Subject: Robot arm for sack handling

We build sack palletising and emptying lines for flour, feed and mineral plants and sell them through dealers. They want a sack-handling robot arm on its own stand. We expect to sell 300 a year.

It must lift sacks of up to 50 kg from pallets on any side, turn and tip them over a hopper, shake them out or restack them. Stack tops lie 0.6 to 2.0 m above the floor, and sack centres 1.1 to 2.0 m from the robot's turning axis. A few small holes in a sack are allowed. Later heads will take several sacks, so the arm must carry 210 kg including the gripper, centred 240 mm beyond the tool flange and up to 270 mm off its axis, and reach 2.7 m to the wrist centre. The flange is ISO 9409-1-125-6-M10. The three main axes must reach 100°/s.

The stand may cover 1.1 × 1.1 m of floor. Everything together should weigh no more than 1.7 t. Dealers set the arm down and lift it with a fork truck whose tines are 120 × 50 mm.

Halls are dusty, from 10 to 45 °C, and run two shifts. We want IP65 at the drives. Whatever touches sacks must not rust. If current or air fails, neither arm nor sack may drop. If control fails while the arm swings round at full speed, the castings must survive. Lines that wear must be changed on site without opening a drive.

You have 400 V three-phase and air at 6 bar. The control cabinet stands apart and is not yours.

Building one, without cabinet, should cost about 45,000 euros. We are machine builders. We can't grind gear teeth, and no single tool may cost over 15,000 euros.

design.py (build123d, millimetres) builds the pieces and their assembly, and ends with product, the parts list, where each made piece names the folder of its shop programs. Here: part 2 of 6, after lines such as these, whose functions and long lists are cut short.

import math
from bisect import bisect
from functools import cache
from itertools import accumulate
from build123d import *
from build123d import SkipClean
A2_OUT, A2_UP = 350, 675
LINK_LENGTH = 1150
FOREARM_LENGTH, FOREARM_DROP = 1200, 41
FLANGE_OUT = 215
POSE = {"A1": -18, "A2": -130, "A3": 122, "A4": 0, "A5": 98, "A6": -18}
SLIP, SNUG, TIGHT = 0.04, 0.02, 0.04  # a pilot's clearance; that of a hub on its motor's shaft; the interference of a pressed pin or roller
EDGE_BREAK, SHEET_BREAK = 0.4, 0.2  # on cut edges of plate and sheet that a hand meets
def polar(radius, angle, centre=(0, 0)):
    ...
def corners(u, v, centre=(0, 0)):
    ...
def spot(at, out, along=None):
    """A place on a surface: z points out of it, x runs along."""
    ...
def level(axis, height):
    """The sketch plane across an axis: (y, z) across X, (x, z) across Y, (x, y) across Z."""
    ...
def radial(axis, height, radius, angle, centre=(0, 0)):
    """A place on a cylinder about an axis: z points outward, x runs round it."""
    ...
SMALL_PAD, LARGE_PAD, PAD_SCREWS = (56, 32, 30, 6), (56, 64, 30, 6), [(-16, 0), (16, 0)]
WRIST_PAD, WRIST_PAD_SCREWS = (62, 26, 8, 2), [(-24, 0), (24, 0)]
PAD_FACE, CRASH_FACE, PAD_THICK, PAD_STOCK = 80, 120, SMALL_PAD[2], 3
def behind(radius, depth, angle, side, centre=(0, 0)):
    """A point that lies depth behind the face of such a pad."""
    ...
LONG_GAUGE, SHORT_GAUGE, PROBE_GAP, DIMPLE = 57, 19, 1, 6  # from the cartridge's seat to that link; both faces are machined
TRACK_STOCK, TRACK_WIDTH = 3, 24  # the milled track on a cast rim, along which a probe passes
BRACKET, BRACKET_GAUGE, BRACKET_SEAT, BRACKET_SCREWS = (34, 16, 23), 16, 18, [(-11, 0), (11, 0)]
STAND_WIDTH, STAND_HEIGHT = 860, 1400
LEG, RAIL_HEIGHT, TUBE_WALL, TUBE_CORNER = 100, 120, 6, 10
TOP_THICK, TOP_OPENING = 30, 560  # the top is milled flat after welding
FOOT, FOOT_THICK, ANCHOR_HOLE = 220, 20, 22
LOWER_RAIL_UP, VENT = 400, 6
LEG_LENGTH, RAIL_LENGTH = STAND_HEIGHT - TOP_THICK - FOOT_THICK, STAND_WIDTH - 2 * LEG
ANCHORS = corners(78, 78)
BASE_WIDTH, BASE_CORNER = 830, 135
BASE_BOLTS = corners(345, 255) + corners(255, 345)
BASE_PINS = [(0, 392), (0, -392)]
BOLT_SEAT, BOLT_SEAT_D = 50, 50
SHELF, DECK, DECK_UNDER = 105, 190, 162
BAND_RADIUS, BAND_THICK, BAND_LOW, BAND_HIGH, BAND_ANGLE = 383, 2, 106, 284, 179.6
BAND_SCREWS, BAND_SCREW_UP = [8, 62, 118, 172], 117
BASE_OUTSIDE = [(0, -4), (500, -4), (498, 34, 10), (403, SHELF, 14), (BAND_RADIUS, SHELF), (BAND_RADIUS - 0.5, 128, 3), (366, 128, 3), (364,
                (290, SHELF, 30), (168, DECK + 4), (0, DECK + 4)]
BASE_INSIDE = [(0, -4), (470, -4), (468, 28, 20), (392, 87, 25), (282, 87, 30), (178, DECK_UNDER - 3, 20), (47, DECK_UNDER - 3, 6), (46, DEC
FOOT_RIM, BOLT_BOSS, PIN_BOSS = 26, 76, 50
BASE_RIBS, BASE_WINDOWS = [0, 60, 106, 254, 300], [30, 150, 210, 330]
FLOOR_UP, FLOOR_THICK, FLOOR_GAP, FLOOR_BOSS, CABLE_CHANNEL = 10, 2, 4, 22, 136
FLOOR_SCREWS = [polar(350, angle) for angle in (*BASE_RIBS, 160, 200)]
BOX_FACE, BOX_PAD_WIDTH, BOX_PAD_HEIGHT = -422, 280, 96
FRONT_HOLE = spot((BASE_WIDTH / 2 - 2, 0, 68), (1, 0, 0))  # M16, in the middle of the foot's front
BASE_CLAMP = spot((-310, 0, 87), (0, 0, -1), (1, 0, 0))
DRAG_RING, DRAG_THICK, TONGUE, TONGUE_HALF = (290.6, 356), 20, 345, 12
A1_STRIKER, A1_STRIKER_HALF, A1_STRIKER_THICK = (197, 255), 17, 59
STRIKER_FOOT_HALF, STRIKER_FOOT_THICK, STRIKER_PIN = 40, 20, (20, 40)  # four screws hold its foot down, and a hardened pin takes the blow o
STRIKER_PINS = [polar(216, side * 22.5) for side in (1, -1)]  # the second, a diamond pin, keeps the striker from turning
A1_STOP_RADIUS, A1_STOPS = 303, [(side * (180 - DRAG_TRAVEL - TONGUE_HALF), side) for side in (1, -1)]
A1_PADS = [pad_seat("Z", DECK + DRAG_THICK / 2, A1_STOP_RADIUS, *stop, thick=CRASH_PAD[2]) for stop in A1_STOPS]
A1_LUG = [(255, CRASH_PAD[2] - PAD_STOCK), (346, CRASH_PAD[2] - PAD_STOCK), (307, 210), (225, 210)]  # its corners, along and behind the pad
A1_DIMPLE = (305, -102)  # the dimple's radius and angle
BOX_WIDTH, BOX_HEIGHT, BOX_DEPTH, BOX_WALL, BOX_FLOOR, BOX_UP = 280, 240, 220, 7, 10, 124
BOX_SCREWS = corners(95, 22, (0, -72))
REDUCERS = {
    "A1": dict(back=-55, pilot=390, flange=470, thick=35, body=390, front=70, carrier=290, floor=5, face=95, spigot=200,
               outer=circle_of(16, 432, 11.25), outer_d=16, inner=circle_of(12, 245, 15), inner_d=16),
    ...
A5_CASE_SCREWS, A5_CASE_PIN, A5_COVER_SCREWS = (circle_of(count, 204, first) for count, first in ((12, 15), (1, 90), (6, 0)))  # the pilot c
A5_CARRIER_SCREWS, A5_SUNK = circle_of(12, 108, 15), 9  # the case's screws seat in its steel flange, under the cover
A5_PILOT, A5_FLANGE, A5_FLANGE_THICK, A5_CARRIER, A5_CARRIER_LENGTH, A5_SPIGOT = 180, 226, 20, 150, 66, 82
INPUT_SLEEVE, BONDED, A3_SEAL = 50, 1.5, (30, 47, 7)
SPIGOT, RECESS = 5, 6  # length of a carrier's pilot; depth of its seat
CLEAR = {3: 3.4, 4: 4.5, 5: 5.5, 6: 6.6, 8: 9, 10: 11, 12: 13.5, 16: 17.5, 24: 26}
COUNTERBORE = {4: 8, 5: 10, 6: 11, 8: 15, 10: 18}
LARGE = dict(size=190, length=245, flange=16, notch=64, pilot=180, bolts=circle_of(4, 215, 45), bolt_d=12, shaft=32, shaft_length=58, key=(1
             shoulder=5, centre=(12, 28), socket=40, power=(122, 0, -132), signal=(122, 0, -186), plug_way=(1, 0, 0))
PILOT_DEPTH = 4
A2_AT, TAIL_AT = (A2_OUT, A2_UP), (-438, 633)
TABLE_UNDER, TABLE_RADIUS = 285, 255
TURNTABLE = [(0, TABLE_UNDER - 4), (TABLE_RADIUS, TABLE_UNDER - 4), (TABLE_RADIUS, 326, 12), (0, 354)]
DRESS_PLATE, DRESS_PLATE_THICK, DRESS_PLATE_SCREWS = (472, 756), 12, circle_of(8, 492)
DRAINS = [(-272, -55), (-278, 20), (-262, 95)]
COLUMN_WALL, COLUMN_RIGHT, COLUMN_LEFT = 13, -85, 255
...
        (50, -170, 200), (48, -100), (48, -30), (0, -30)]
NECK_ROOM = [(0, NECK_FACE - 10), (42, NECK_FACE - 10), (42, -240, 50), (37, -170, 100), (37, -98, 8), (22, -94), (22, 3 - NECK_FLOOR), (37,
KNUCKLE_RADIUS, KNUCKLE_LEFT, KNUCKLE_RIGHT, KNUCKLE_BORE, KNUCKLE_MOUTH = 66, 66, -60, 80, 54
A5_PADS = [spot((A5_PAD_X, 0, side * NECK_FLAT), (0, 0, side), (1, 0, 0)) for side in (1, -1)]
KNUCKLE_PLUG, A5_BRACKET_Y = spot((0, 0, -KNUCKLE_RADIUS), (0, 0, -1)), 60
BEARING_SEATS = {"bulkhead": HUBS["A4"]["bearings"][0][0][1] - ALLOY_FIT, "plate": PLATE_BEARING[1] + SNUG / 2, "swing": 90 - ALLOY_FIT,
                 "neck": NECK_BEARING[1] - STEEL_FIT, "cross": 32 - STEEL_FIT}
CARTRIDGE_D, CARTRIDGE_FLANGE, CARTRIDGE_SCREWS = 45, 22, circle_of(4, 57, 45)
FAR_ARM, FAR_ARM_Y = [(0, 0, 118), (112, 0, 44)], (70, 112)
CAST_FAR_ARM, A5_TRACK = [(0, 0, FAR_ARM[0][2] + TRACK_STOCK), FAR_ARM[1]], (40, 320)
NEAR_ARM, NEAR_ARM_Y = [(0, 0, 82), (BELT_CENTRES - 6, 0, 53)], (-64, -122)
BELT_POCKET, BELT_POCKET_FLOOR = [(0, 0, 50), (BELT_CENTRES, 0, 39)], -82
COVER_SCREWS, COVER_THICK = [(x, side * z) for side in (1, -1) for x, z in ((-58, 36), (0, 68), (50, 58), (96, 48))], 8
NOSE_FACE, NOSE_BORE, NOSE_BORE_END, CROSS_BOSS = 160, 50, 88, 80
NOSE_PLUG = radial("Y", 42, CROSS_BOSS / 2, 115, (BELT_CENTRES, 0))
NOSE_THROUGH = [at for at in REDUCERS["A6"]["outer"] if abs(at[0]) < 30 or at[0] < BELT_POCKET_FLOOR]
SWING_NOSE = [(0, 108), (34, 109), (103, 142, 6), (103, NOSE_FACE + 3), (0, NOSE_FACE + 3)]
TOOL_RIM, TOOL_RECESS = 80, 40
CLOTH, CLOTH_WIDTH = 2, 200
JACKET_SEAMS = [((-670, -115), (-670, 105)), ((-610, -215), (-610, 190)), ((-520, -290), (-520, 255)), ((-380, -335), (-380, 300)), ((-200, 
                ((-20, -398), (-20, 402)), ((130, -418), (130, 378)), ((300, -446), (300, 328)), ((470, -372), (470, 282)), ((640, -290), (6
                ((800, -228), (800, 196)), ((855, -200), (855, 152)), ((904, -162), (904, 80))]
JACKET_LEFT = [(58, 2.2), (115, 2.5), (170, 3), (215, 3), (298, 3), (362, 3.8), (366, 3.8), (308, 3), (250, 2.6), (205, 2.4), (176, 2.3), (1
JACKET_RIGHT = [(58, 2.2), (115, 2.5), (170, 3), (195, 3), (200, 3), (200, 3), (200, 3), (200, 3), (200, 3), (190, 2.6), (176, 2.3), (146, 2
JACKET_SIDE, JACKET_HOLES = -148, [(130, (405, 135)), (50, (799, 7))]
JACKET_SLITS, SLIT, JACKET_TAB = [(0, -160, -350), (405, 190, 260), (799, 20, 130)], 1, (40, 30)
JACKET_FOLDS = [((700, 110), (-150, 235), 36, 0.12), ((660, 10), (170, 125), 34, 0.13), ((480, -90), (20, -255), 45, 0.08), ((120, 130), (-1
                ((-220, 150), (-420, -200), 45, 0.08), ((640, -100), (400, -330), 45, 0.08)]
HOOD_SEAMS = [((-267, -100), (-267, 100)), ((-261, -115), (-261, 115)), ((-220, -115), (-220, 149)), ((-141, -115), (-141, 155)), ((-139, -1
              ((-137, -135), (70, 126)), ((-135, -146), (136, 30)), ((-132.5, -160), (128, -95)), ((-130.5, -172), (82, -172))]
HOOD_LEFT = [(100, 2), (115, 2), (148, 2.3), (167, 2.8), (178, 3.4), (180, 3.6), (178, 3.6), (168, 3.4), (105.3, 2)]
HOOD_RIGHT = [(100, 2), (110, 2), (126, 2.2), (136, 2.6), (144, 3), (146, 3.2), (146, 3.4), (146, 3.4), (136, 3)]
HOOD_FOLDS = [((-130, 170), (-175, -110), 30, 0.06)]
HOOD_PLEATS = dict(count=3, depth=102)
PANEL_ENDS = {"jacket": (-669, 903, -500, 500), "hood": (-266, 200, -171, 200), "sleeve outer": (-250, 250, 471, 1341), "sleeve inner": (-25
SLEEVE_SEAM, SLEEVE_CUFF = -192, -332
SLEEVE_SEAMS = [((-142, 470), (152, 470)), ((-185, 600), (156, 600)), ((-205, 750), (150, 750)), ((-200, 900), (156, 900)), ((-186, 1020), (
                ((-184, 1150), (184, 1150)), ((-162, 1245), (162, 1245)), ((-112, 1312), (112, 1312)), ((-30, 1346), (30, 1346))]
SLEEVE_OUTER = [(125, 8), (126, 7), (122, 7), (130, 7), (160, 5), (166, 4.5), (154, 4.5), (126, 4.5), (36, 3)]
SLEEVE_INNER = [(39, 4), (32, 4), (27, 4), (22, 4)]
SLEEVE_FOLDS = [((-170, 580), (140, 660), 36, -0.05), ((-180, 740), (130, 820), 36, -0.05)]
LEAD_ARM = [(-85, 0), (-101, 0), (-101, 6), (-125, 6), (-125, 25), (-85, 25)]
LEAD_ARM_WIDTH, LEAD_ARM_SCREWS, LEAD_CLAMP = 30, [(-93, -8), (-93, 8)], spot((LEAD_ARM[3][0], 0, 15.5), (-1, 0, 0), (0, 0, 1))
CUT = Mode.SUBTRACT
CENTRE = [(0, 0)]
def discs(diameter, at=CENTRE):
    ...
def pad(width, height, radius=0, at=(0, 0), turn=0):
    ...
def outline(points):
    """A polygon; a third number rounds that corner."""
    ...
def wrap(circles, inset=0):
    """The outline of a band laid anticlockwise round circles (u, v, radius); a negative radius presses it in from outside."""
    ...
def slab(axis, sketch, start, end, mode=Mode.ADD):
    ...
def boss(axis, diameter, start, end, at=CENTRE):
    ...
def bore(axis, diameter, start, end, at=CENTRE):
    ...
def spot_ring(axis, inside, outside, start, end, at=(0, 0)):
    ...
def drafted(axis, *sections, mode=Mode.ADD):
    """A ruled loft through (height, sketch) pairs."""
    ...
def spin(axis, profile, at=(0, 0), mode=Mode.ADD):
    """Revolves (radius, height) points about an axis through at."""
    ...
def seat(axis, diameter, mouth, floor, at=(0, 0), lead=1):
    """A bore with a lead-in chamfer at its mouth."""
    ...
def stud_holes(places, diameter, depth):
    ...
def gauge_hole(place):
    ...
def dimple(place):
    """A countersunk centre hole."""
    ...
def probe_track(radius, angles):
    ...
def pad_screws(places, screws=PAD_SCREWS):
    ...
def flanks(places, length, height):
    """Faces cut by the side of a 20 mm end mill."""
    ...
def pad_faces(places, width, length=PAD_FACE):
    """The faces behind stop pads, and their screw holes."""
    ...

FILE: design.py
def tapered(axis, points, root, end, radius=4):
    """A cast lug with round corners; points are its outline at its free end, and it grows by its draft toward the root."""
    tip = outline([(*at, radius) for at in points])
    drafted(axis, (root, Face(tip.wire().offset_2d(abs(end - root) / 40))), (end, tip))


def sector(radii, angles, centre=(0, 0)):
    return [polar(r, angle, centre) for angle, way in zip(angles, (1, -1)) for r in radii[::way]]


def keyseat(diameter, at, length):
    with BuildSketch() as slot:
        with Locations((0, at)):
            SlotOverall(length, KEY_WIDTH, rotation=90)
    slab("X", slot.sketch, diameter / 2 - KEY_SUNK, diameter, CUT)


def keyed_bore(diameter, start, end, width=KEY_WIDTH, depth=KEYWAY):
    bore("Z", diameter, start, end)
    slab("Z", pad(diameter / 2 + depth, width, at=((diameter / 2 + depth) / 2, 0)), start, end, CUT)


# ======== Flowing bodies
def cross_section(x, y0, y1, z0, z1, n, mid, slope):
    """The outline across X at x: y0 to y1 wide at height mid, z0 to z1 high. n: 2 an ellipse, 6 nearly square. Both halves lean in by slope."""
    y, half, edges = (y0 + y1) / 2, (y1 - y0) / 2, []
    for high in (z1 - mid, z0 - mid):
        lean = min(slope * abs(high), 0.6 * half)
        turns = [k * math.pi / 400 for k in range(401)]
        rise = [abs(math.sin(t)) ** (2 / n) if 0 < k < 400 else 0 for k, t in enumerate(turns)]
        fine = [Vector(x, y + (half - lean * r) * math.copysign(abs(math.cos(t)) ** (2 / n), math.cos(t)), mid + high * r) for t, r in zip(turns, rise)]
        points, length = spaced(fine, 12)
        ways = [Vector(0, -lean, way * high).normalized() * (length / 12) for way in (1, -1)]
        edges.append(Edge.make_spline(points, ways, parameters=list(range(13)), scale=False))
    return Wire(edges)


def spaced(fine, count):
    """Points at equal steps along a polyline, and its length."""
    run = [0, *accumulate((b - a).length for a, b in zip(fine, fine[1:]))]
    spots = [(bisect(run, s := run[-1] * k / count) - 1, s) for k in range(1, count)]
    return [fine[0], *(fine[i] + (fine[i + 1] - fine[i]) * ((s - run[i]) / (run[i + 1] - run[i])) for i, s in spots), fine[-1]], run[-1]


def even(rows, count):
    """Rows at even steps, on curves that pass through the given ones without overshoot."""
    steps = [math.hypot(b[0] - a[0], max(abs(v - u) for u, v in zip(a[1:5], b[1:5]))) for a, b in zip(rows, rows[1:])]
    rates = [[(v - u) / h for u, v in zip(a, b)] for a, b, h in zip(rows, rows[1:], steps)]
    slopes = [rates[0], *([2 * p * q / (p + q) if p * q > 0 else 0 for p, q in zip(a, b)] for a, b in zip(rates, rates[1:])), rates[-1]]
    out = []
    for i in range(count):
        s, k = i * sum(steps) / (count - 1), 0
        while k < len(steps) - 1 and s > steps[k]:
            s, k = s - steps[k], k + 1
        t, h = s / steps[k], steps[k]
        out.append([(1 + 2 * t) * (1 - t) ** 2 * a + t * (1 - t) ** 2 * h * p + t * t * (3 - 2 * t) * b + t * t * (t - 1) * h * q
                    for a, b, p, q in zip(rows[k], rows[k + 1], slopes[k], slopes[k + 1])])
    return out


def flowing(rows, at, wall=0, head=0, count=30):
    """A smooth solid through rows (x, y0, y1, z0, z1, n, mid), with draft from mid. wall: the room inside; head: the radius of a round far end."""
    rows = [(x, y0 + wall, y1 - wall, z0 + wall, z1 - wall, n, mid) for x, y0, y1, z0, z1, n, mid in rows]
    if head:
        x, y0, y1, z0, z1, n, mid = rows.pop()
        for f in (1, 0.99, 0.97, 0.93, 0.87, 0.8, 0.7, 0.6, 0.5, 0.4, 0.3, 0.2, 0.12):
            thin = 1 - (1 - f) ** 4 * 0.6
            rows.append((x - head * (1 - math.sqrt(1 - f * f)), y0 * f, y1 * f, mid + (z0 - mid) * thin, mid + (z1 - mid) * thin, n, mid))
    return Solid.make_loft([at * cross_section(*row, math.tan(math.radians(1.5))) for row in even(rows, count)])


def half_oval(n, count):
    """Half a superellipse from (0, 0) over (0.5, 1) to (1, 0)."""
    turns = [k * math.pi / count for k in range(count + 1)]
    return [((1 - math.copysign(abs(math.cos(t)) ** (2 / n), math.cos(t))) / 2, round(math.sin(t), 9) ** (2 / n)) for t in turns]


def fold_depth(x, z, folds):
    total = 0
    for (ax, az), (bx, bz), width, depth in folds:
        t = min(max(((x - ax) * (bx - ax) + (z - az) * (bz - az)) / ((bx - ax) ** 2 + (bz - az) ** 2), 0), 1)
        total += depth * math.exp(-(math.hypot(x - ax - t * (bx - ax), z - az - t * (bz - az)) / width) ** 2)
    return total


def eased(rows, times):
    for _ in range(times):
        rows = [rows[0], *([sum(values) / 3 for values in zip(*three)] for three in zip(rows, rows[1:], rows[2:])), rows[-1]]
    return rows


def pleated(rows, count, depth):
    """Rows whose first seam lies in round-backed pleats from its second point to its fourth; each row ends in how far that moves the seam along and across."""
    fine = even(rows, 901)
    start, end = (bisect([row[0] for row in fine], rows[k][0]) for k in (1, 3))
    before, within, after = fine[:start:3], fine[start:end], fine[:end:-5][::-1]
    line = list(accumulate(Vector(polar(1, -86 * math.tanh(3 * math.cos(2 * math.pi * count * (k + 0.5) / len(within))))) for k in range(len(within))))
    (x, z, *_), across = fine[start - 1], depth / 2 / max(p.Y for p in line)
    seam = [*before, *[(x + (within[-1][0] - x) * p.X / line[-1].X, z + across * p.Y) for p in line], *after]
    return [(*row, at[0] - row[0], at[1] - row[1]) for row, at in zip(eased(before + within + after, 30), eased(seam, 3))]


def drape(seams, bulges, side, folds, seam_y, smoothing, pleats=None):
    """The inside of a cloth panel, which bulges from its seams toward side * Y and runs on a little past them. Pleats run out toward the second seam."""
    rows = [(*a, *b, *bulge) for (a, b), bulge in zip(seams, bulges)]
    grid = []
    for ax, az, bx, bz, high, n, *move in pleated(rows, **pleats) if pleats else even(rows, 48):
        points, _ = spaced([Vector(ax + (bx - ax) * u, high * v, az + (bz - az) * u) for u, v in half_oval(n, 240)], 56)
        row = [Vector(p.X, p.Y * (1 - fold_depth(p.X, p.Z, folds)), p.Z) for p in points]
        if move:
            far, span = Vector(bx, 0, bz), math.hypot(bx - ax, bz - az)
            fade = [math.cos(min(math.hypot(p.X - ax, p.Z - az) / span / 0.8, 1) * math.pi / 2) ** 2 for p in row]
            row = [p + (Vector(move[0], 0, 0) + (far - p) * (move[1] / span)) * w for p, w in zip(row, fade)]
        grid.append([(p.X, seam_y + way * p.Y, p.Z) for p, way in [(row[2], -side), (row[1], -side), *((p, side) for p in row), (row[-2], -side), (row[-3], -side)]])
    return Face.make_surface_from_array_of_points(grid, tol=smoothing, min_deg=3, max_deg=3)


# ======== Gear teeth
def gap_angle(radius, teeth, module, backlash, pressure):
    """Half the angle of the gap between two involute teeth, at a radius."""
    pitch_radius, pressure = module * teeth / 2, math.radians(pressure)
    roll = math.acos(min(pitch_radius * math.cos(pressure) / radius, 1))
    return math.degrees((math.pi * module / 2 + backlash) / (2 * pitch_radius) + math.tan(roll) - roll - math.tan(pressure) + pressure)


def tooth_gap(teeth, module, backlash=BACKLASH, pressure=20):
    flank = [polar(r, gap_angle(r, teeth, module, backlash, pressure)) for r in (module * (teeth / 2 + step) for step in (-1.25, -0.7, -0.2, 0.5, 1.1))]
    other = [(u, -v) for u, v in flank]
    with BuildSketch() as sketch:
        with BuildLine():
            for side in (flank, other):
                ThreePointArc(*side[:3])
                ThreePointArc(*side[2:])
            Polyline(other[-1], (flank[-1][0] + module, 0), flank[-1])
            Line(flank[0], other[0])
        make_face()
    return sketch.sketch


def cut_teeth(teeth, start, end, module=MODULE, **form):
    gap = tooth_gap(teeth, module, **form)
    with BuildSketch() as gaps:
        with PolarLocations(0, teeth, 180 / teeth):
            add(gap)
    slab("Z", gaps.sketch, start, end, CUT)


def cut_spline(diameter, start, end):
    cut_teeth(diameter - 2, start, end, 1, backlash=SPLINE_BACKLASH, pressure=SPLINE_PRESSURE)


def spline_broach(diameter, fit):
    """The outline of a splined bore, which centres its shaft on the tips of the teeth; fit is the clearance there."""
    teeth = diameter - 2
    flank = [(r, 180 / teeth - gap_angle(r, teeth, 1, -0.03, SPLINE_PRESSURE)) for r in (teeth / 2 - 0.5, teeth / 2 + 0.2, (diameter + fit) / 2)]
    return [polar(r, 360 * k / teeth + side * half) for k in range(teeth) for side in (-1, 1) for r, half in flank[::-side]]


def splined_bore(diameter, start, end, fit=SLIP):
    slab("Z", outline(spline_broach(diameter, fit)), start, end, CUT)


# ======== Base
def foot_outline(inset):
    half = BASE_WIDTH / 2 - inset
    short = half - BASE_CORNER + 0.6 * inset
    return outline([(i * u, j * v, 45 - inset) for i, j in ((1, 1), (-1, 1), (-1, -1), (1, -1)) for u, v in ((half, short), (short, half))[::i * j]])


@cache
def base_skin():
    with BuildPart() as part:
        spin("Z", BASE_OUTSIDE)
        drafted("Z", (-5, foot_outline(0)), (DECK + 10, foot_outline(7)), mode=Mode.INTERSECT)
        drafted("Z", (-4, pad(50, BOX_PAD_WIDTH, 8, (BOX_FACE + 20, 0))), (BOX_PAD_HEIGHT, pad(45, BOX_PAD_WIDTH - 5, 6, (BOX_FACE + 20, 0))))
        for at in BASE_BOLTS:
            spin("Z", [(0, BOLT_SEAT + 3), (BOLT_SEAT_D / 2 + 2, BOLT_SEAT + 3), (BOLT_SEAT_D / 2 + 4, SHELF + 1), (0, SHELF + 1)], at, CUT)
        for stop in A1_STOPS:
            tapered("Z", [behind(*at, *stop) for at in A1_LUG], SHELF - 5, A1_LUG_TOP + 3)
    return part.part


@cache
def base_room():
    """The hollow under the deck, with its ribs, windows and the cable channel."""
    with BuildPart() as part:
        spin("Z", BASE_INSIDE)
        drafted("Z", (-5, foot_outline(FOOT_RIM)), (DECK + 10, foot_outline(FOOT_RIM + 7)), mode=Mode.INTERSECT)
        bore("Z", BOLT_BOSS, -5, SHELF, BASE_BOLTS)
        bore("Z", PIN_BOSS, -5, SHELF, BASE_PINS)
        for angle in BASE_RIBS:
            at = polar(290, angle)
            drafted("Z", (30, pad(220, 12, 5, at, angle)), (DECK, pad(230, 22, 10, at, angle)), mode=CUT)
        for angle in BASE_WINDOWS:
            at = polar(232, angle)
            drafted("Z", (90, pad(62, 116, 22, at, angle)), (DECK, pad(56, 110, 19, at, angle)))
        for at in FLOOR_SCREWS:
            spin("Z", [(0, FLOOR_UP), (FLOOR_BOSS / 2, FLOOR_UP), (FLOOR_BOSS / 2 + 2, SHELF), (0, SHELF)], at, CUT)
        half = CABLE_CHANNEL / 2
        slab("X", outline([(-half, -4), (half, -4), (half - 3, 80, 20), (3 - half, 80, 20)]), BOX_FACE - 40, -330)
    return part.part


def band_screw_places():
    return [spot((*polar(BAND_RADIUS, half + angle), BAND_SCREW_UP), (*polar(1, half + angle), 0)) for half in (90, 270) for angle in BAND_SCREWS]


def make_base():
    gear = REDUCERS["A1"]
    with BuildPart() as part:
        add(base_skin())
        add(base_room(), mode=CUT)
        slab("Z", pad(1000, 1000, at=(BOX_FACE + 500, 0)), 0, A1_LUG_TOP, Mode.INTERSECT)
        bore("Z", DRAG_RING[1] + 4, DECK, DECK + 5)
        seat("Z", gear["spigot"], DECK, DECK - RECESS)
        bore("Z", CLEAR[16], DECK_UNDER, DECK, gear["inner"])
        bore("Z", 28, DECK_UNDER - 10, DECK_UNDER, gear["inner"])
        bore("Z", CLEAR[24], 0, BOLT_SEAT, BASE_BOLTS)
        bore("Z", BOLT_SEAT_D, BOLT_SEAT, BOLT_SEAT + 4, BASE_BOLTS)
        bore("Z", 20, 0, 30, BASE_PINS)
        bore("X", 8, BOX_FACE, BOX_FACE + 20, [(u, v + BOX_UP) for u, v in BOX_SCREWS])
        stud_holes(band_screw_places(), 6, 22)
        stud_holes([BASE_CLAMP], 10, 24)
        stud_holes([FRONT_HOLE], 16, 18)
        pad_faces(A1_PADS, 2 * (A1_LUG_TOP - DECK) - DRAG_THICK, CRASH_FACE)
        bore("Z", 6, FLOOR_UP, FLOOR_UP + 15, FLOOR_SCREWS)
        dimple(Pos(*polar(*A1_DIMPLE), A1_LUG_TOP))
    return part.part


def make_floor_plate():
    with BuildPart() as part:
        with BuildSketch():
            add(foot_outline(FOOT_RIM + FLOOR_GAP))
            add(pad(80, CABLE_CHANNEL - 2 * FLOOR_GAP, 4, (BOX_FACE + 41, 0)))
            for diameter, places in ((BOLT_BOSS, BASE_BOLTS), (PIN_BOSS, BASE_PINS)):
                for u, v in places:
                    add(wrap([(u, v, diameter / 2), (1.3 * u, 1.3 * v, diameter)], -FLOOR_GAP), mode=CUT)
        extrude(amount=FLOOR_THICK)
        bore("Z", CLEAR[6], 0, FLOOR_THICK, FLOOR_SCREWS)
    return part.part


def make_drag_ring():
    with BuildPart() as part:
        with BuildSketch() as sketch:
            add(discs(DRAG_RING[1]))
            add(outline([(0, 0), *[(*polar(TONGUE, side * TONGUE_HALF), 5) for side in (-1, 1)]]))
            fillet(sketch.vertices().filter_by_position(Axis.X, 0, DRAG_RING[1] / 2), 15)
        extrude(amount=DRAG_THICK)
        bore("Z", DRAG_RING[0], 0, DRAG_THICK)
    return part.part


STRIKER_SCREWS, STRIKER_FOOT_SCREWS = ([REDUCERS["A1"]["outer"][k] for k in pair] for pair in ((0, -1), (1, -2)))


def striker_arc(half):
    return (discs(2 * A1_STRIKER[1]) - discs(2 * A1_STRIKER[0])) & outline([(0, 0), polar(400, -half), polar(400, half)])


def make_striker():
    with BuildPart() as part:
        slab("Z", striker_arc(STRIKER_FOOT_HALF), 0, STRIKER_FOOT_THICK)
        fillet(part.edges().filter_by(Axis.Z).sort_by(Axis.X)[:4], 3)
        slab("Z", striker_arc(A1_STRIKER_HALF), 0, A1_STRIKER_THICK)
        bore("Z", CLEAR[16], 0, A1_STRIKER_THICK, STRIKER_SCREWS + STRIKER_FOOT_SCREWS)
        bore("Z", STRIKER_PIN[0], 0, STRIKER_FOOT_THICK, STRIKER_PINS)
    return part.part


# ======== Column
def column_body(wall=0):
    """Side outlines lofted across the column: foot, motor pot, saddle and tail."""
    rows = [(y + wall * inward, *tail, rear, front, pot, *saddle) for (y, front, pot, saddle, tail, rear), inward in zip(COLUMN_ROWS, (1, 0, 0, -0.4, -0.8, -1))]
    sections = [level("Y", y) * wrap([(front, 322, 22), (*A2_AT, pot), (sx, sz, -saddle), (tx, tz, tail), (rear, 322, 22)], wall)
                for y, tx, tz, tail, rear, front, pot, sx, sz, saddle in rows[:1] + even(rows[1:], 13)]
    with BuildPart() as part:
        loft(sections[:2])
        loft(sections[1:])
    return part.part


def shoulder_step(wall=0):
    x, z = SHOULDER_STEP[0] - wall, SHOULDER_STEP[1] - wall
    return outline([(x, z, 60 + wall), (700, z), (700, 1000), (x, 1000)])


@cache
def column_skin():
    with BuildPart() as part:
        add(column_body())
        drafted("Y", (-4, shoulder_step()), (-124, shoulder_step(4)), mode=CUT)
        spin("Z", TURNTABLE)
        spin("Y", [(0, -60), (62, -60), (50, TAIL_FACE + 22), (38, TAIL_FACE + 19), (37, TAIL_FACE - 3), (0, TAIL_FACE - 3)], TAIL_AT)
        for stop, back in zip(A2_STOPS, A2_LUGS):
            lug = [*(behind(r, PAD_THICK - PAD_STOCK, *stop, A2_AT) for r in (204, 265)), *(polar(*at, A2_AT) for at in back)]
            tapered("Y", lug, 0, A2_LUG_END)
            if stop == A2_STOPS[0]:  # a buttress runs from the front lug into the motor pot
                root = Face(outline([(*at, 4) for at in lug]).wire().offset_2d(-A2_LUG_END / 40))
                drafted("Y", (0, root), (70, scale(root, 0.2, about=(*polar(206, 20, A2_AT), 0), mode=Mode.PRIVATE)))
        for side in (1, -1):
            tapered("Y", corners(TAIL_PAD[0] / 2, 15, (TAIL_AT[0], TAIL_PAD_TOP - 15)), 0, side * TAIL_PAD[1] / 2)
        for (x, y), root in ((LEFT_PAD, 180), (RIGHT_PAD, -75)):
            size = [s + abs(y - root) / 8 for s in POCKET_PLATE]
            drafted("Y", (root, pad(*size, 14, (x, POCKET_UP))), (y + math.copysign(3, y), pad(*POCKET_PLATE, 12, (x, POCKET_UP))))
    return part.part


@cache
def column_room():
    with BuildPart() as part:
        add(column_body(COLUMN_WALL))
        slab("Y", shoulder_step(COLUMN_WALL + 3), -130, A2_MOTOR_SEAT + 3, CUT)
        slab("Z", pad(900, 700), 250, 330, CUT)
        for x, y in (LEFT_PAD, RIGHT_PAD):
            bore("Y", 34, y, y - math.copysign(26, y), [(x + u, POCKET_UP + v) for u, v in POCKET_SCREWS])
        boss("Z", REDUCERS["A1"]["pilot"] - 8, 240, 348)
        boss("Y", 44, TAIL_FACE - 40, 0, [TAIL_AT])
        boss("Y", POT_MOUTH, 200, COLUMN_LEFT + 20, [A2_AT])
        slab("Z", pad(*HATCH, 30, HATCH_AT), 590, 900)
    return part.part


def make_column():
    turn, lift = REDUCERS["A1"], REDUCERS["A2"]
    with BuildPart() as part:
        add(column_skin())
        add(column_room(), mode=CUT)
        bore("Z", 2 * TABLE_RADIUS + 6, 270, TABLE_UNDER)
        seat("Z", turn["pilot"], TABLE_UNDER, TABLE_UNDER + 15)
        bore("Z", 16, TABLE_UNDER, TABLE_UNDER + 32, turn["outer"])
        bore("Z", 6, TABLE_UNDER, TABLE_UNDER + 16, DRESS_PLATE_SCREWS)
        bore("Y", lift["flange"] + 9, -10, 0, [A2_AT])
        pad_faces(A2_PADS, LARGE_PAD[1])
        seat("Y", lift["pilot"], 0, 1 - lift["back"], A2_AT)
        bore("Y", 16, 0, 30, [(A2_OUT + u, A2_UP + v) for u, v in lift["outer"]])
        bore("Y", A2_MOTOR_SEAT_D, A2_MOTOR_SEAT, A2_MOTOR_SEAT + 6, [A2_AT])
        motor_seat("Y", A2_MOTOR_SEAT, A2_AT)
        bore("Y", 80, TAIL_FACE - 5, TAIL_FACE, [TAIL_AT])
        seat("Y", 50, TAIL_FACE, TAIL_FACE + TAIL_BORE_DEPTH, TAIL_AT)
        for x, y in (LEFT_PAD, RIGHT_PAD):
            slab("Y", pad(POCKET_PLATE[0] + 4, POCKET_PLATE[1] + 4, at=(x, POCKET_UP)), y, y + math.copysign(5, y), CUT)
            bore("Y", 12, y, y - math.copysign(22, y), [(x + u, POCKET_UP + v) for u, v in POCKET_SCREWS])
        bore("Z", 8, TABLE_UNDER, 345, DRAINS)
        stud_holes([AXIS_CLAMP, COLUMN_DRESS[0], COLUMN_CONDUIT[0]], 10, 24)
        stud_holes(COLUMN_PLUGS, 12, 30)
        flanks(COLUMN_GAUGES[1:], *GAUGE_FACE)
        gauge_hole(COLUMN_GAUGES[1])
        bore("Z", 10, TAIL_PAD_TOP - 24, TAIL_PAD_TOP + 2, TAIL_PAD_HOLES)
    return part.part


def motor_seat(axis, face, at=(0, 0), depth=20, seal=True):
    """Pilot, lip seal bore and screw holes of a large motor, which stands on the plus side of face."""
    seat(axis, LARGE["pilot"], face, face - PILOT_DEPTH, at)
    if seal:
        seat(axis, 72, face - PILOT_DEPTH, face - 18, at)
    bore(axis, 60, face, face - 32, [at])
    bore(axis, 12, face, face - depth, [(at[0] + u, at[1] + v) for u, v in LARGE["bolts"]])


# ======== Link arm
LINK_PLANE = Plane((0, 0, 0), (0, 0, 1), (0, 1, 0))
A3_AT = (0, LINK_LENGTH)


@cache
def link_skin():
    with BuildPart() as part:
        add(flowing(LINK_ROWS, LINK_PLANE, head=HEAD_RADIUS, count=36))
        spin("Y", [(0, HUB_RIM), (HUB_RADIUS - 3, HUB_RIM, 5), (HUB_RADIUS + 2, LINK_MID + 20), (0, LINK_MID + 20)])
        spin("Y", [(0, HEAD_FACE + 3), (HEAD_SEAT_D / 2, HEAD_FACE + 3), (HEAD_SEAT_D / 2 + 12, LINK_MID + 8), (0, LINK_MID + 8)], A3_AT)
        lobe = [(*EYE_AT, 60), (-110, 150, 62)]
        drafted("Y", *[(y, wrap(lobe, inset)) for y, inset in ((EYE_FACE - 3, 9), (EYE_FACE + 5, 2), (LINK_MID + 1, 0), (EYE_PIN_END - 4, 2), (EYE_PIN_END + 4, 9))])
        for end, stock in ((LINK_MID - 4, TRACK_STOCK), (LINK_MID - 4 + EAR_THICK, 0)):
            drafted("Y", (LINK_MID, wrap(EAR)), (end, wrap(EAR, 1.5)))
            drafted("Y", (LINK_MID, wrap(CROWN)), (end - stock, wrap(CROWN, 0.8)))
        tapered("Y", sector(A2_STRIKER_R, A2_STRIKER), HUB_OUTSIDE - 10, A2_STRIKER_END, 8)
        tapered("Y", sector(A3_STRIKER_R, A3_STRIKER, A3_AT), -200, A3_STRIKER_END)
    return part.part


@cache
def link_scoop():
    """The arch over the hub's screws, and the slot for the rod eye."""
    with BuildPart() as part:
        with BuildSketch(level("Y", HUB_OUTSIDE - 3)):
            Polygon((-135, -300), (300, -300), (300, 75), (120, 40), (-120, 20), (-165, -45), (-300, -45), (-300, -300), align=None)
            Circle(SCOOP_RADIUS)
        extrude(amount=150)
        slab("Y", outline([(-300, -60), (-125, -60), (-140, 85, 30), (-300, 190)]), LINK_MID - EYE_SLOT / 2, LINK_MID + EYE_SLOT / 2)
    return part.part


@cache
def link_cups():
    """The hub's room for the reducer, and the recess in the head."""
    with BuildPart() as part:
        floor = 3 - REDUCERS["A2"]["face"]
        spin("Y", [(0, 0), (205, 0), (203, HUB_RIM + 1), (HUB_ROOM / 2 + 3, HUB_RIM - 1), (HUB_ROOM / 2, floor, 5), (0, floor)])
        spin("Y", [(0, -330), (HEAD_RECESS / 2 + 4, -330), (HEAD_RECESS / 2, HEAD_FLOOR - 3, 6), (0, HEAD_FLOOR - 3)], A3_AT)
    return part.part


@cache
def link_room():
    with BuildPart() as part:
        add(flowing([(90, -150, 190, *LINK_ROWS[2][3:]), (150, -160, *LINK_ROWS[2][2:]), *LINK_ROWS[3:-2], (1075, *LINK_ROWS[-2][1:])], LINK_PLANE, LINK_WALL, count=22))
        bore("Y", 2 * HUB_RADIUS - 4, HUB_OUTSIDE - 8, 0)
        bore("Y", HEAD_SEAT_D + 16, HEAD_FLOOR - 8, 0, [A3_AT])
    return part.part


def make_link_arm():
    lift, elbow = REDUCERS["A2"], REDUCERS["A3"]
    with BuildPart() as part:
        add(link_skin())
        for hollow in (link_scoop(), link_cups(), link_room()):
            add(hollow, mode=CUT)
        bore("Y", HUB_SEAT_D, -lift["face"], 5 - lift["face"])
        seat("Y", lift["spigot"], -lift["face"], -lift["face"] - RECESS)
        spot_ring("Y", *HUB_SPOT, HUB_OUTSIDE - 5, HUB_OUTSIDE)
        bore("Y", CLEAR[16], HUB_OUTSIDE, -lift["face"], lift["inner"])
        bore("Y", HEAD_SEAT_D + 10, HEAD_FACE, HEAD_FACE + 5, [A3_AT])
        seat("Y", elbow["spigot"], HEAD_FACE, HEAD_FACE - RECESS, A3_AT)
        spot_ring("Y", *HEAD_SPOT, HEAD_FLOOR - 5, HEAD_FLOOR, A3_AT)
        bore("Y", 10, HEAD_FLOOR - 10, -lift["face"], JACKING_HOLES)
        bore("Y", CLEAR[16], HEAD_FLOOR, HEAD_FACE, [(u, LINK_LENGTH + v) for u, v in elbow["inner"]])
        bore("Y", 76, EYE_FACE - 10, EYE_FACE, [EYE_AT])
        seat("Y", 35, EYE_FACE, EYE_PIN_END + 8, EYE_AT)
        bore("Y", 6, EYE_FACE, EYE_FACE + 16, [(EYE_AT[0] + u, EYE_AT[1] + v) for u, v in EYE_SCREWS])
        stud_holes([*LINK_DRESS, SCOOP_HOLDER], 10, 22)
        flanks([HOLDER_SPOT_AT], *HOLDER_SPOT)
        stud_holes([HOLDER_SPOT_AT], 10, HOLDER_WALL)
        stud_holes([LINK_EARTH], 6, 14)
        bore("Y", EAR_HOLE, LINK_MID - 5, LINK_MID + EAR_THICK, [EAR[0][:2]])
        stud_holes([LINK_GAUGE * Pos(0, 0, TRACK_STOCK)], CROWN_SPOT, TRACK_STOCK)
        gauge_hole(LINK_GAUGE)
        slab("Y", probe_track(A2_DIMPLE_R, A2_TRACK), A2_TRACK_END, 0, CUT)
        dimple(A2_DIMPLE)
    return part.part


# ======== Forearm
ARM_PLANE = Plane.XZ


def a3_lug():
    """A waisted lug between the two pads."""
    low, high = ([behind(r, PAD_THICK + depth, *stop) for r, depth in ((170, -PAD_STOCK), (238, -PAD_STOCK), (238, 20))] for stop in A3_STOPS)
    return [*low, polar(208, 2), polar(208, 17), *high[::-1], *(polar(172, angle) for angle in (16, 3))]


@cache
def forearm_skin():
    with BuildPart() as part:
        add(flowing(ARM_ROWS, ARM_PLANE, count=24))
        spin("Y", [(0, 0), (168, 0), (164, A3_CASE_SEAT - 3), (0, A3_CASE_SEAT - 3)])
        spin("Y", [(0, 0), (168, 0), (165, 50, 30), (130, A3_MOTOR_SEAT + 3), (0, A3_MOTOR_SEAT + 3)])
        spin("Y", [(0, A3_MOTOR_SEAT + 3), (A3_MOTOR_SEAT_D / 2 + 1, A3_MOTOR_SEAT + 3), (A3_MOTOR_SEAT_D / 2 + 4, 150), (0, 150)], mode=CUT)
        tapered("Y", a3_lug(), -60, A3_LUG_END - 3)
        for x in ARM_PADS:
            spin("Z", [(0, 100), (28, 100), (22, ARM_PAD_TOP - 1), (0, ARM_PAD_TOP)], (x, 0))
    return part.part

def gear_window():
    return wrap([(*WRIST_MOTORS[axis], 50) for axis in ("A6", "A5", "A4")]) + discs(GEAR_ROOM, [SHAFT_LINE])


@cache
def forearm_room():
    """Gear chamber and tube, parted by the bulkhead, and the pocket of the A3 reducer"""
    with BuildPart() as part:
        add(flowing([(-152, *ARM_ROWS[0][1:]), *ARM_ROWS[1:-1], (ARM_NOSE - 26, *ARM_ROWS[-1][1:])], ARM_PLANE, ARM_WALL + 1, count=20))
        bore("Z", 30, -200, 170, [(0, A3_PLUG_Y)])
        bore("Y", A3_MOTOR_SEAT_D + 30, A3_MOTOR_SEAT - 26, 140)
        slab("X", pad(400, 500), BULKHEAD[0] - 3, BULKHEAD[1], CUT)
        bore("X", BULKHEAD_BOSS[0], BULKHEAD[1], BULKHEAD_BOSS[1], [SHAFT_LINE])
        slab("X", gear_window(), ARM_REAR - 40, GEAR_ROOM_END)
        spin("Y", A3_POCKET_WALL, mode=CUT)
        boss("X", 68, GEAR_ROOM_END - 6, BULKHEAD_BOSS[1] + 6, [SHAFT_LINE])
        boss("X", 78, GEAR_ROOM_END - 6, seal_at("A4") - 4, [SHAFT_LINE])
        boss("X", NOSE_PILOT - 8, ARM_NOSE - 40, ARM_NOSE + 60, [SHAFT_LINE])
        spin("Y", A3_POCKET)
    return part.part


def make_forearm():
    gear = REDUCERS["A3"]
    with BuildPart() as part:
        add(forearm_skin())
        add(forearm_room(), mode=CUT)
        slab("X", pad(600, 600), ARM_REAR, ARM_NOSE, Mode.INTERSECT)
        for place in EAR_FLATS:
            extrude(place * pad(EAR_FLAT[0], 2 * EAR_FLAT[1]), 20, mode=CUT)
        bore("Y", 336, -150, A3_CASE_SEAT)
        bore("Y", 600, A3_LUG_END - 5, A3_LUG_END)
        seat("Y", gear["pilot"], A3_CASE_SEAT, A3_CASE_SEAT + 1 - gear["step"][1])
        bore("Y", 12, A3_CASE_SEAT, A3_CASE_SEAT + 24, gear["outer"])
        seat("Y", A3_SEAL[1], A3_POCKET_FLOOR, A3_POCKET_FLOOR + A3_SEAL[2] + 1)
        bore("Y", A3_SEAL[0] + 6, A3_POCKET_FLOOR, A3_POCKET_WALL[-1][1])
        pad_faces(A3_PADS, SMALL_PAD[1])
        dimple(A3_DIMPLE)
        bore("Y", A3_MOTOR_SEAT_D, A3_MOTOR_SEAT, 150)
        motor_seat("Y", A3_MOTOR_SEAT, depth=33, seal=False)
        bore("X", 96, BULKHEAD[0] - 5, BULKHEAD[0], [SHAFT_LINE])
        bore("X", BEARING_SEATS["bulkhead"], BULKHEAD[0], seal_at("A4") - 1, [SHAFT_LINE])
        bore("X", HUBS["A4"]["seal"][1], BULKHEAD[0], hub_end("A4") - 2, [SHAFT_LINE])
        bore("X", 8, ARM_REAR, ARM_REAR + 18, PLATE_SCREWS)
        bore("X", 10, ARM_REAR, ARM_REAR + 14, PLATE_PINS)
        seat("X", NOSE_PILOT, ARM_NOSE, ARM_NOSE - 8, SHAFT_LINE)
        bore("X", 10, ARM_NOSE - 22, ARM_NOSE, [(u, v - FOREARM_DROP) for u, v in NOSE_SCREWS])
        stud_holes([ARM_CONDUIT, ARM_CLAMP], 10, 22)
        stud_holes(ARM_PLUGS, 12, 30)
        stud_holes([A3_PLUGS[0] * Pos(0, 0, 12)], PLUG_SPOT, 12)
        stud_holes(A3_PLUGS, 12, 18)
        stud_holes(A3_PLUGS, 10.5, 85)
    return part.part


# ======== Wrist
BOOM_SPOT = spot((*polar(119, BOOM_ANGLE), BOOM_AT), (*polar(1, BOOM_ANGLE), 0), (0, 0, 1))
A4_DIMPLE = radial("X", A4_SEAT + REDUCERS["A4"]["thick"] + BRACKET_GAUGE - FOREARM_LENGTH, NECK_D / 2, 90)
A5_DIMPLE = radial("Y", A5_BRACKET_Y + BRACKET_GAUGE, FAR_ARM[0][2], 180)
A6_DIMPLE = radial("Z", NOSE_FACE + REDUCERS["A6"]["thick"] + BRACKET_GAUGE - FLANGE_OUT, TOOL_RIM, -90)


def bracket_seat(rim, height, angle):
    """Where a gauge bracket stands on a face across Z, beside the rim that it reads; its y points outward."""
    return Rot(0, 0, angle - 90) * Pos(0, rim + SHORT_GAUGE - BRACKET[1] / 2, height)


CASE_BRACKETS = {"A4": bracket_seat(NECK_D / 2, REDUCERS["A4"]["thick"], 90), "A6": bracket_seat(TOOL_RIM, REDUCERS["A6"]["thick"], 0)}
A5_BRACKET = spot((0, 0, 0), (0, 1, 0), (1, 0, 0)) * bracket_seat(FAR_ARM[0][2], A5_BRACKET_Y, 180)
BRACKET_CARTRIDGE = spot((0, BRACKET[1] / 2, BRACKET_GAUGE), (0, 1, 0))


def bracket_screws(place, height=0):
    return [place * Pos(*at, height) for at in BRACKET_SCREWS]


def make_gauge_bracket():
    with BuildPart() as part:
        slab("Z", pad(*BRACKET[:2]), 0, BRACKET[2])
        bore("Z", CLEAR[4], 0, BRACKET[2], BRACKET_SCREWS)
        bore("Z", COUNTERBORE[4], BRACKET_SEAT, BRACKET[2], BRACKET_SCREWS)
        stud_holes([BRACKET_CARTRIDGE], 8, BRACKET[1])
    return part.part


def make_lead_arm():
    top = LEAD_ARM[-1][1]
    with BuildPart() as part:
        slab("Y", outline(LEAD_ARM), -LEAD_ARM_WIDTH / 2, LEAD_ARM_WIDTH / 2)
        bore("Z", CLEAR[5], 0, top, LEAD_ARM_SCREWS)
        stud_holes([LEAD_CLAMP], 10, 16)
    return part.part


def make_wrist_housing():
    with BuildPart() as part:
        spin("Z", WRIST_HOUSING)
        bore("Z", CLEAR[10], 0, HOUSING_FLANGE, NOSE_SCREWS)
        bore("Z", 10, HOUSING_LENGTH - 22, HOUSING_LENGTH, REDUCERS["A4"]["outer"])
        stud_holes([BOOM_SPOT], 16, 30)
        spot_ring("Z", 238 - 2 * SEAM[1], 240, HOUSING_SEAM, HOUSING_SEAM + SEAM[0])
    return part.part


@cache
def wrist_skin():
    with BuildPart() as part:
        spin("X", NECK)
        spin("Y", [(0, KNUCKLE_RIGHT - 4), (KNUCKLE_RADIUS, KNUCKLE_RIGHT - 2), (KNUCKLE_RADIUS, KNUCKLE_LEFT + 2), (0, KNUCKLE_LEFT + 4)])
        for side in (1, -1):
            tapered("Z", corners(BRACKET[1] / 2 + 3, 12, (A5_BRACKET.position.X, A5_BRACKET_Y - 9)), 0, side * (BRACKET[0] / 2 + 2), 2)
    return part.part


@cache
def wrist_room():
    with BuildPart() as part:
        spin("X", NECK_ROOM)
        boss("Y", A5_SPIGOT - 12, 0, KNUCKLE_LEFT + 30)
    return part.part


def make_wrist_body():
    shoulder = -NECK_BEARING_AT
    with BuildPart() as part:
        add(wrist_skin())
        add(wrist_room(), mode=CUT)
        bore("X", 220, NECK_FACE - 10, NECK_FACE)
        spot_ring("X", NECK_D, 220, NECK_FACE, NECK_FACE + NECK_FLANGE)
        spot_ring("X", 144, 220, NECK_FACE + NECK_FLANGE, NECK_FACE + NECK_FLANGE + 10)
        seat("X", REDUCERS["A4"]["spigot"], NECK_FACE, NECK_FACE + RECESS)
        bore("X", CLEAR[10], NECK_FACE, NECK_FACE + NECK_FLANGE, REDUCERS["A4"]["inner"])
        bore("X", KNUCKLE_BORE + 12, KNUCKLE_MOUTH, KNUCKLE_RADIUS + 1)
        bore("X", KNUCKLE_BORE, -NECK_FLOOR, KNUCKLE_MOUTH)
        bore("X", BEARING_SEATS["neck"], shoulder - NECK_BEARING[2], -NECK_FLOOR)
        bore("X", NECK_CLIP[0], shoulder, shoulder + NECK_CLIP[1])
        bore("X", 48, shoulder - 26, shoulder)
        bore("Y", 150, KNUCKLE_LEFT, KNUCKLE_LEFT + 6)
        bore("Y", 150, KNUCKLE_RIGHT - 6, KNUCKLE_RIGHT)
        seat("Y", A5_SPIGOT, KNUCKLE_LEFT, 15)
        bore("Y", 10, KNUCKLE_LEFT - 19, KNUCKLE_LEFT, A5_CARRIER_SCREWS)
        seat("Y", CARTRIDGE_D, KNUCKLE_RIGHT, -25)
        bore("Y", 5, KNUCKLE_RIGHT, KNUCKLE_RIGHT + 12, CARTRIDGE_SCREWS)
        with Locations(*A5_PADS):
            Box(WRIST_PAD[0] + 2, 60, 12, align=(Align.CENTER, Align.CENTER, Align.MIN), mode=CUT)
        stud_holes(pad_screws(A5_PADS, WRIST_PAD_SCREWS), 4, 12)
        slab("Y", pad(30, 46, at=(A5_BRACKET.position.X, 0)), A5_BRACKET_Y, A5_BRACKET_Y + 5, CUT)
        stud_holes(bracket_screws(A5_BRACKET), 4, 12)
        stud_holes([KNUCKLE_PLUG], 12, 30)
        dimple(A4_DIMPLE)
    return part.part


def crowned_arm(circles, inside, outside):
    """One arm of the swing frame; its inner face falls away from the parting."""
    way = math.copysign(1, outside)
    with BuildPart() as part:
        slab("Y", wrap(circles), inside - way, outside + 7 * way)
        slab("X", outline([(inside, 0), (inside + 3 * way, 125), (outside + 3 * way, 125), (outside + 3 * way, -125), (inside + 3 * way, -125)]),
             -200, 200, Mode.INTERSECT)
    return part.part


@cache
def swing_skin():
    with BuildPart() as part:
        spin("X", SWING_NOSE)
        boss("Y", CROSS_BOSS, NEAR_ARM_Y[0] - 10, FAR_ARM_Y[0] + 10, [(BELT_CENTRES, 0)])
        add(crowned_arm(CAST_FAR_ARM, *FAR_ARM_Y))
        add(crowned_arm(NEAR_ARM, *NEAR_ARM_Y))
    return part.part


@cache
def swing_room():
    with BuildPart() as part:
        slab("Y", wrap(BELT_POCKET, 3), NEAR_ARM_Y[1] - 10, BELT_POCKET_FLOOR - 3)
        boss("Y", 78, BELT_POCKET_FLOOR - 5, 60)
        boss("Y", A5_PILOT - 6, 55, FAR_ARM_Y[1] + 10)
        boss("Y", CARTRIDGE_D - 5, BELT_POCKET_FLOOR - 5, 52, [(BELT_CENTRES, 0)])
        boss("Y", 30, 52, FAR_ARM_Y[1] - 18, [(BELT_CENTRES, 0)])
        boss("X", NOSE_BORE - 6, NOSE_BORE_END + 3, NOSE_FACE + 10)
    return part.part


def make_swing_frame():
    gear, front = REDUCERS["A6"], (BELT_CENTRES, 0)
    with BuildPart() as part:
        add(swing_skin())
        add(swing_room(), mode=CUT)
        slab("Y", pad(400, 300, at=(NOSE_FACE - 200, 0)), NEAR_ARM_Y[1], FAR_ARM_Y[1], Mode.INTERSECT)
        seat("Y", A5_PILOT, FAR_ARM_Y[1], KNUCKLE_LEFT - 2)
        bore("Y", 8, FAR_ARM_Y[1] - 24, FAR_ARM_Y[1], A5_CASE_SCREWS)
        bore("Y", 10, FAR_ARM_Y[1] - 15, FAR_ARM_Y[1], [(u, -v) for u, v in A5_CASE_PIN])
        slab("Y", wrap(BELT_POCKET), NEAR_ARM_Y[1], BELT_POCKET_FLOOR, CUT)
        bore("Y", BEARING_SEATS["swing"], BELT_POCKET_FLOOR, BELT_POCKET_FLOOR + 12)
        bore("Y", 84, BELT_POCKET_FLOOR, NEAR_ARM_Y[0] + 1)
        bore("Y", 72, BELT_POCKET_FLOOR, KNUCKLE_RIGHT, [front])
        bore("Y", CARTRIDGE_D, KNUCKLE_RIGHT, -12, [front])
        bore("Y", 5, KNUCKLE_RIGHT, KNUCKLE_RIGHT + 12, [(BELT_CENTRES + u, v) for u, v in CARTRIDGE_SCREWS])
        bore("Y", 5, NEAR_ARM_Y[1], NEAR_ARM_Y[1] + 12, COVER_SCREWS)
        bore("Y", 8, BELT_POCKET_FLOOR, BELT_POCKET_FLOOR + 14, [IDLER_SCREW])
        seat("X", gear["pilot"], NOSE_FACE, NOSE_FACE + gear["back"] - 1)
        bore("X", NOSE_BORE, NOSE_BORE_END, NOSE_FACE)
        bore("X", 8, NOSE_FACE - 16, NOSE_FACE, gear["outer"])
        bore("X", 8, NOSE_FACE - 30, NOSE_FACE, NOSE_THROUGH)
        stud_holes([NOSE_PLUG], 12, 24)
        slab("Y", probe_track(FAR_ARM[0][2], A5_TRACK), *FAR_ARM_Y, CUT)
        dimple(A5_DIMPLE)
    return part.part


# ======== Jacket
PANELS = {"jacket left": (JACKET_SEAMS, JACKET_LEFT, 1, JACKET_FOLDS, 0, 3), "jacket right": (JACKET_SEAMS, JACKET_RIGHT, -1, (), 0, 1),
          "hood left": (HOOD_SEAMS, HOOD_LEFT, 1, HOOD_FOLDS, 0, 0.1, HOOD_PLEATS), "hood right": (HOOD_SEAMS, HOOD_RIGHT, -1, HOOD_FOLDS, 0, 0.1, HOOD_PLEATS),
          "sleeve outer": (SLEEVE_SEAMS, SLEEVE_OUTER, -1, SLEEVE_FOLDS, SLEEVE_SEAM, 1), "sleeve inner": (SLEEVE_SEAMS, SLEEVE_INNER, 1, (), SLEEVE_SEAM, 0.5)}


def panel_room(name, depth=500, margin=0):
    """The box that a panel is trimmed to."""
    side, _, seam = PANELS[name][2:5]
    x0, x1, z0, z1 = PANEL_ENDS.get(name) or PANEL_ENDS[name.split()[0]]
    with BuildPart() as part:
        slab("Y", pad(x1 - x0 + 2 * margin, z1 - z0 + 2 * margin, at=((x0 + x1) / 2, (z0 + z1) / 2)), seam - 7 * side * margin, seam + side * depth)
    return part.part


@cache
def cloth_panel(name, depth=500):
    inside = drape(*PANELS[name])
    with BuildPart() as part:
        thicken(inside, math.copysign(CLOTH, inside.normal_at(0.5, 0.5).Y * PANELS[name][2]))
        add(panel_room(name, depth), mode=Mode.INTERSECT)
    return part.part


def in_widths(panel):
    """A large panel, its faces divided into strips that run round the arm."""
    width = Box(CLOTH_WIDTH, 1000, 1000, align=(Align.MIN, Align.CENTER, Align.CENTER))
    start, end = PANEL_ENDS["jacket"][:2]
    with SkipClean():
        first, *others = [solid for x in range(start - 10, end, CLOTH_WIDTH) for solid in (panel & Pos(x, 0, 0) * width).solids()]
        return Part(first.fuse(*others, glue=True).solids())


def make_jacket_left():
    return in_widths(cloth_panel("jacket left"))


def make_jacket_right():
    return in_widths(cloth_panel("jacket right", -JACKET_SIDE))


def make_jacket_side():
    """The flat panel toward the link arm, open round the A3 gear, its buffers and the conduit"""
    rim = max(cloth_panel("jacket right", -JACKET_SIDE).faces().filter_by(Plane.XZ).group_by(Axis.Y)[0], key=lambda face: face.area).outer_wire()
    with BuildPart() as part:
        slab("Z", outline([(round((rim @ (k / 60)).X), round((rim @ (k / 60)).Z)) for k in range(60)]), 0, CLOTH)
        slab("Z", wrap([(0, 0, 170), *[(*behind(222, 30, *stop), 38) for stop in A3_STOPS]]), 0, CLOTH, CUT)
        for x, start, end in JACKET_SLITS:
            slab("Z", pad(SLIT, abs(end - start), at=(x, (start + end) / 2)), 0, CLOTH, CUT)
        for d, at in JACKET_HOLES:
            bore("Z", d, 0, CLOTH, [at])
    return part.part


def make_hood_left():
    return cloth_panel("hood left")


def make_hood_right():
    return cloth_panel("hood right")


def make_sleeve_outer():
    return cloth_panel("sleeve outer", SLEEVE_SEAM - SLEEVE_CUFF)


def make_sleeve_inner():
    return cloth_panel("sleeve inner")


BASE = Pos(0, 0, STAND_HEIGHT) * Rot(0, 0, -90)
COLUMN = BASE * Rot(0, 0, POSE["A1"])
LINK = COLUMN * Pos(A2_OUT, 0, A2_UP) * Rot(0, POSE["A2"] + 90, 0)
ARM = LINK * Pos(0, 0, LINK_LENGTH) * Rot(0, POSE["A3"] - 90, 0)
WRIST = ARM * Pos(FOREARM_LENGTH, 0, -FOREARM_DROP) * Rot(POSE["A4"], 0, 0)
SWING = WRIST * Rot(0, POSE["A5"], 0)
TOOL = SWING * Pos(FLANGE_OUT, 0, 0) * Rot(POSE["A6"], 0, 0)
GRIP = TOOL * spot((0, 0, 0), (-1, 0, 0), (0, 1, 0))


# ======== Pedestal, fork pockets and sheet metal
def box_tube(width, height, length, wall=TUBE_WALL):
    with BuildPart() as part:
        slab("Z", pad(width, height, TUBE_CORNER), 0, length)
        slab("Z", pad(width - 2 * wall, height - 2 * wall, TUBE_CORNER - wall), 0, length, CUT)
    return part.part


def vented_tube(width, height, length):
    with BuildPart() as part:
        add(box_tube(width, height, length))
        bore("Y", VENT, -height, 0, [(0, length / 2)])
    return part.part


def make_leg():
    return vented_tube(LEG, LEG, LEG_LENGTH)


def make_rail():
    return vented_tube(LEG, RAIL_HEIGHT, RAIL_LENGTH)


def make_top_plate():
    with BuildPart() as part:
        slab("Z", pad(STAND_WIDTH, STAND_WIDTH, TUBE_CORNER), 0, TOP_THICK)
        bore("Z", TOP_OPENING, 0, TOP_THICK)
        bore("Z", 24, 0, TOP_THICK, BASE_BOLTS)
        bore("Z", 20, 0, TOP_THICK, BASE_PINS)
    return part.part


def make_foot_plate():
    with BuildPart() as part:
        slab("Z", pad(FOOT, FOOT, 15), 0, FOOT_THICK)
        bore("Z", ANCHOR_HOLE, 0, FOOT_THICK, ANCHORS)
    return part.part


def make_fork_pocket():
    return box_tube(*POCKET, POCKET_LENGTH)


def make_outrigger():
    return vented_tube(*OUTRIGGER, OUTRIGGER_LENGTH)


def make_pocket_plate():
    with BuildPart() as part:
        slab("Z", pad(*POCKET_PLATE, 12), 0, POCKET_PLATE_THICK)
        bore("Z", CLEAR[12], 0, POCKET_PLATE_THICK, POCKET_SCREWS)
    return part.part


def make_dress_plate():
    with BuildPart() as part:
        boss("Z", DRESS_PLATE[1], 0, DRESS_PLATE_THICK)
        for diameter, at in ((DRESS_PLATE[0], CENTRE), (CLEAR[6], DRESS_PLATE_SCREWS), (10, DRESS_STUDS), (8, [A1_GAUGE_AT])):
            bore("Z", diameter, 0, DRESS_PLATE_THICK, at)
    return part.part


def make_guard_band():
    with BuildPart() as part:
        with BuildSketch(Plane.XZ.rotated((0, 0, 90 - BAND_ANGLE / 2))) as strip:
            with Locations((BAND_RADIUS, BAND_LOW)):
                Rectangle(BAND_THICK, BAND_HIGH - BAND_LOW, align=Align.MIN)
            chamfer(strip.vertices(), SHEET_BREAK)
        revolve(axis=Axis.Z, revolution_arc=BAND_ANGLE)
        stud_holes([spot((*polar(BAND_RADIUS + BAND_THICK, a), BAND_SCREW_UP), (*polar(1, a), 0)) for a in BAND_SCREWS], CLEAR[6], 4)
    return part.part


@cache
def box_skin():
    with BuildPart() as part:
        drafted("Z", (-3, pad(BOX_WIDTH - 10, BOX_HEIGHT - 10, 10)), (BOX_DEPTH + 3, pad(BOX_WIDTH, BOX_HEIGHT, 15)))
    return part.part


def box_opening(inset):
    u, v, post = BOX_WIDTH / 2 - inset, BOX_HEIGHT / 2 - inset, 18
    corner = [(u, v - post, 5), (u - post, v - post, 10), (u - post, v, 5)]
    return outline([(i * a, j * b, r) for i, j in ((1, 1), (-1, 1), (-1, -1), (1, -1)) for a, b, r in corner[::i * j]])
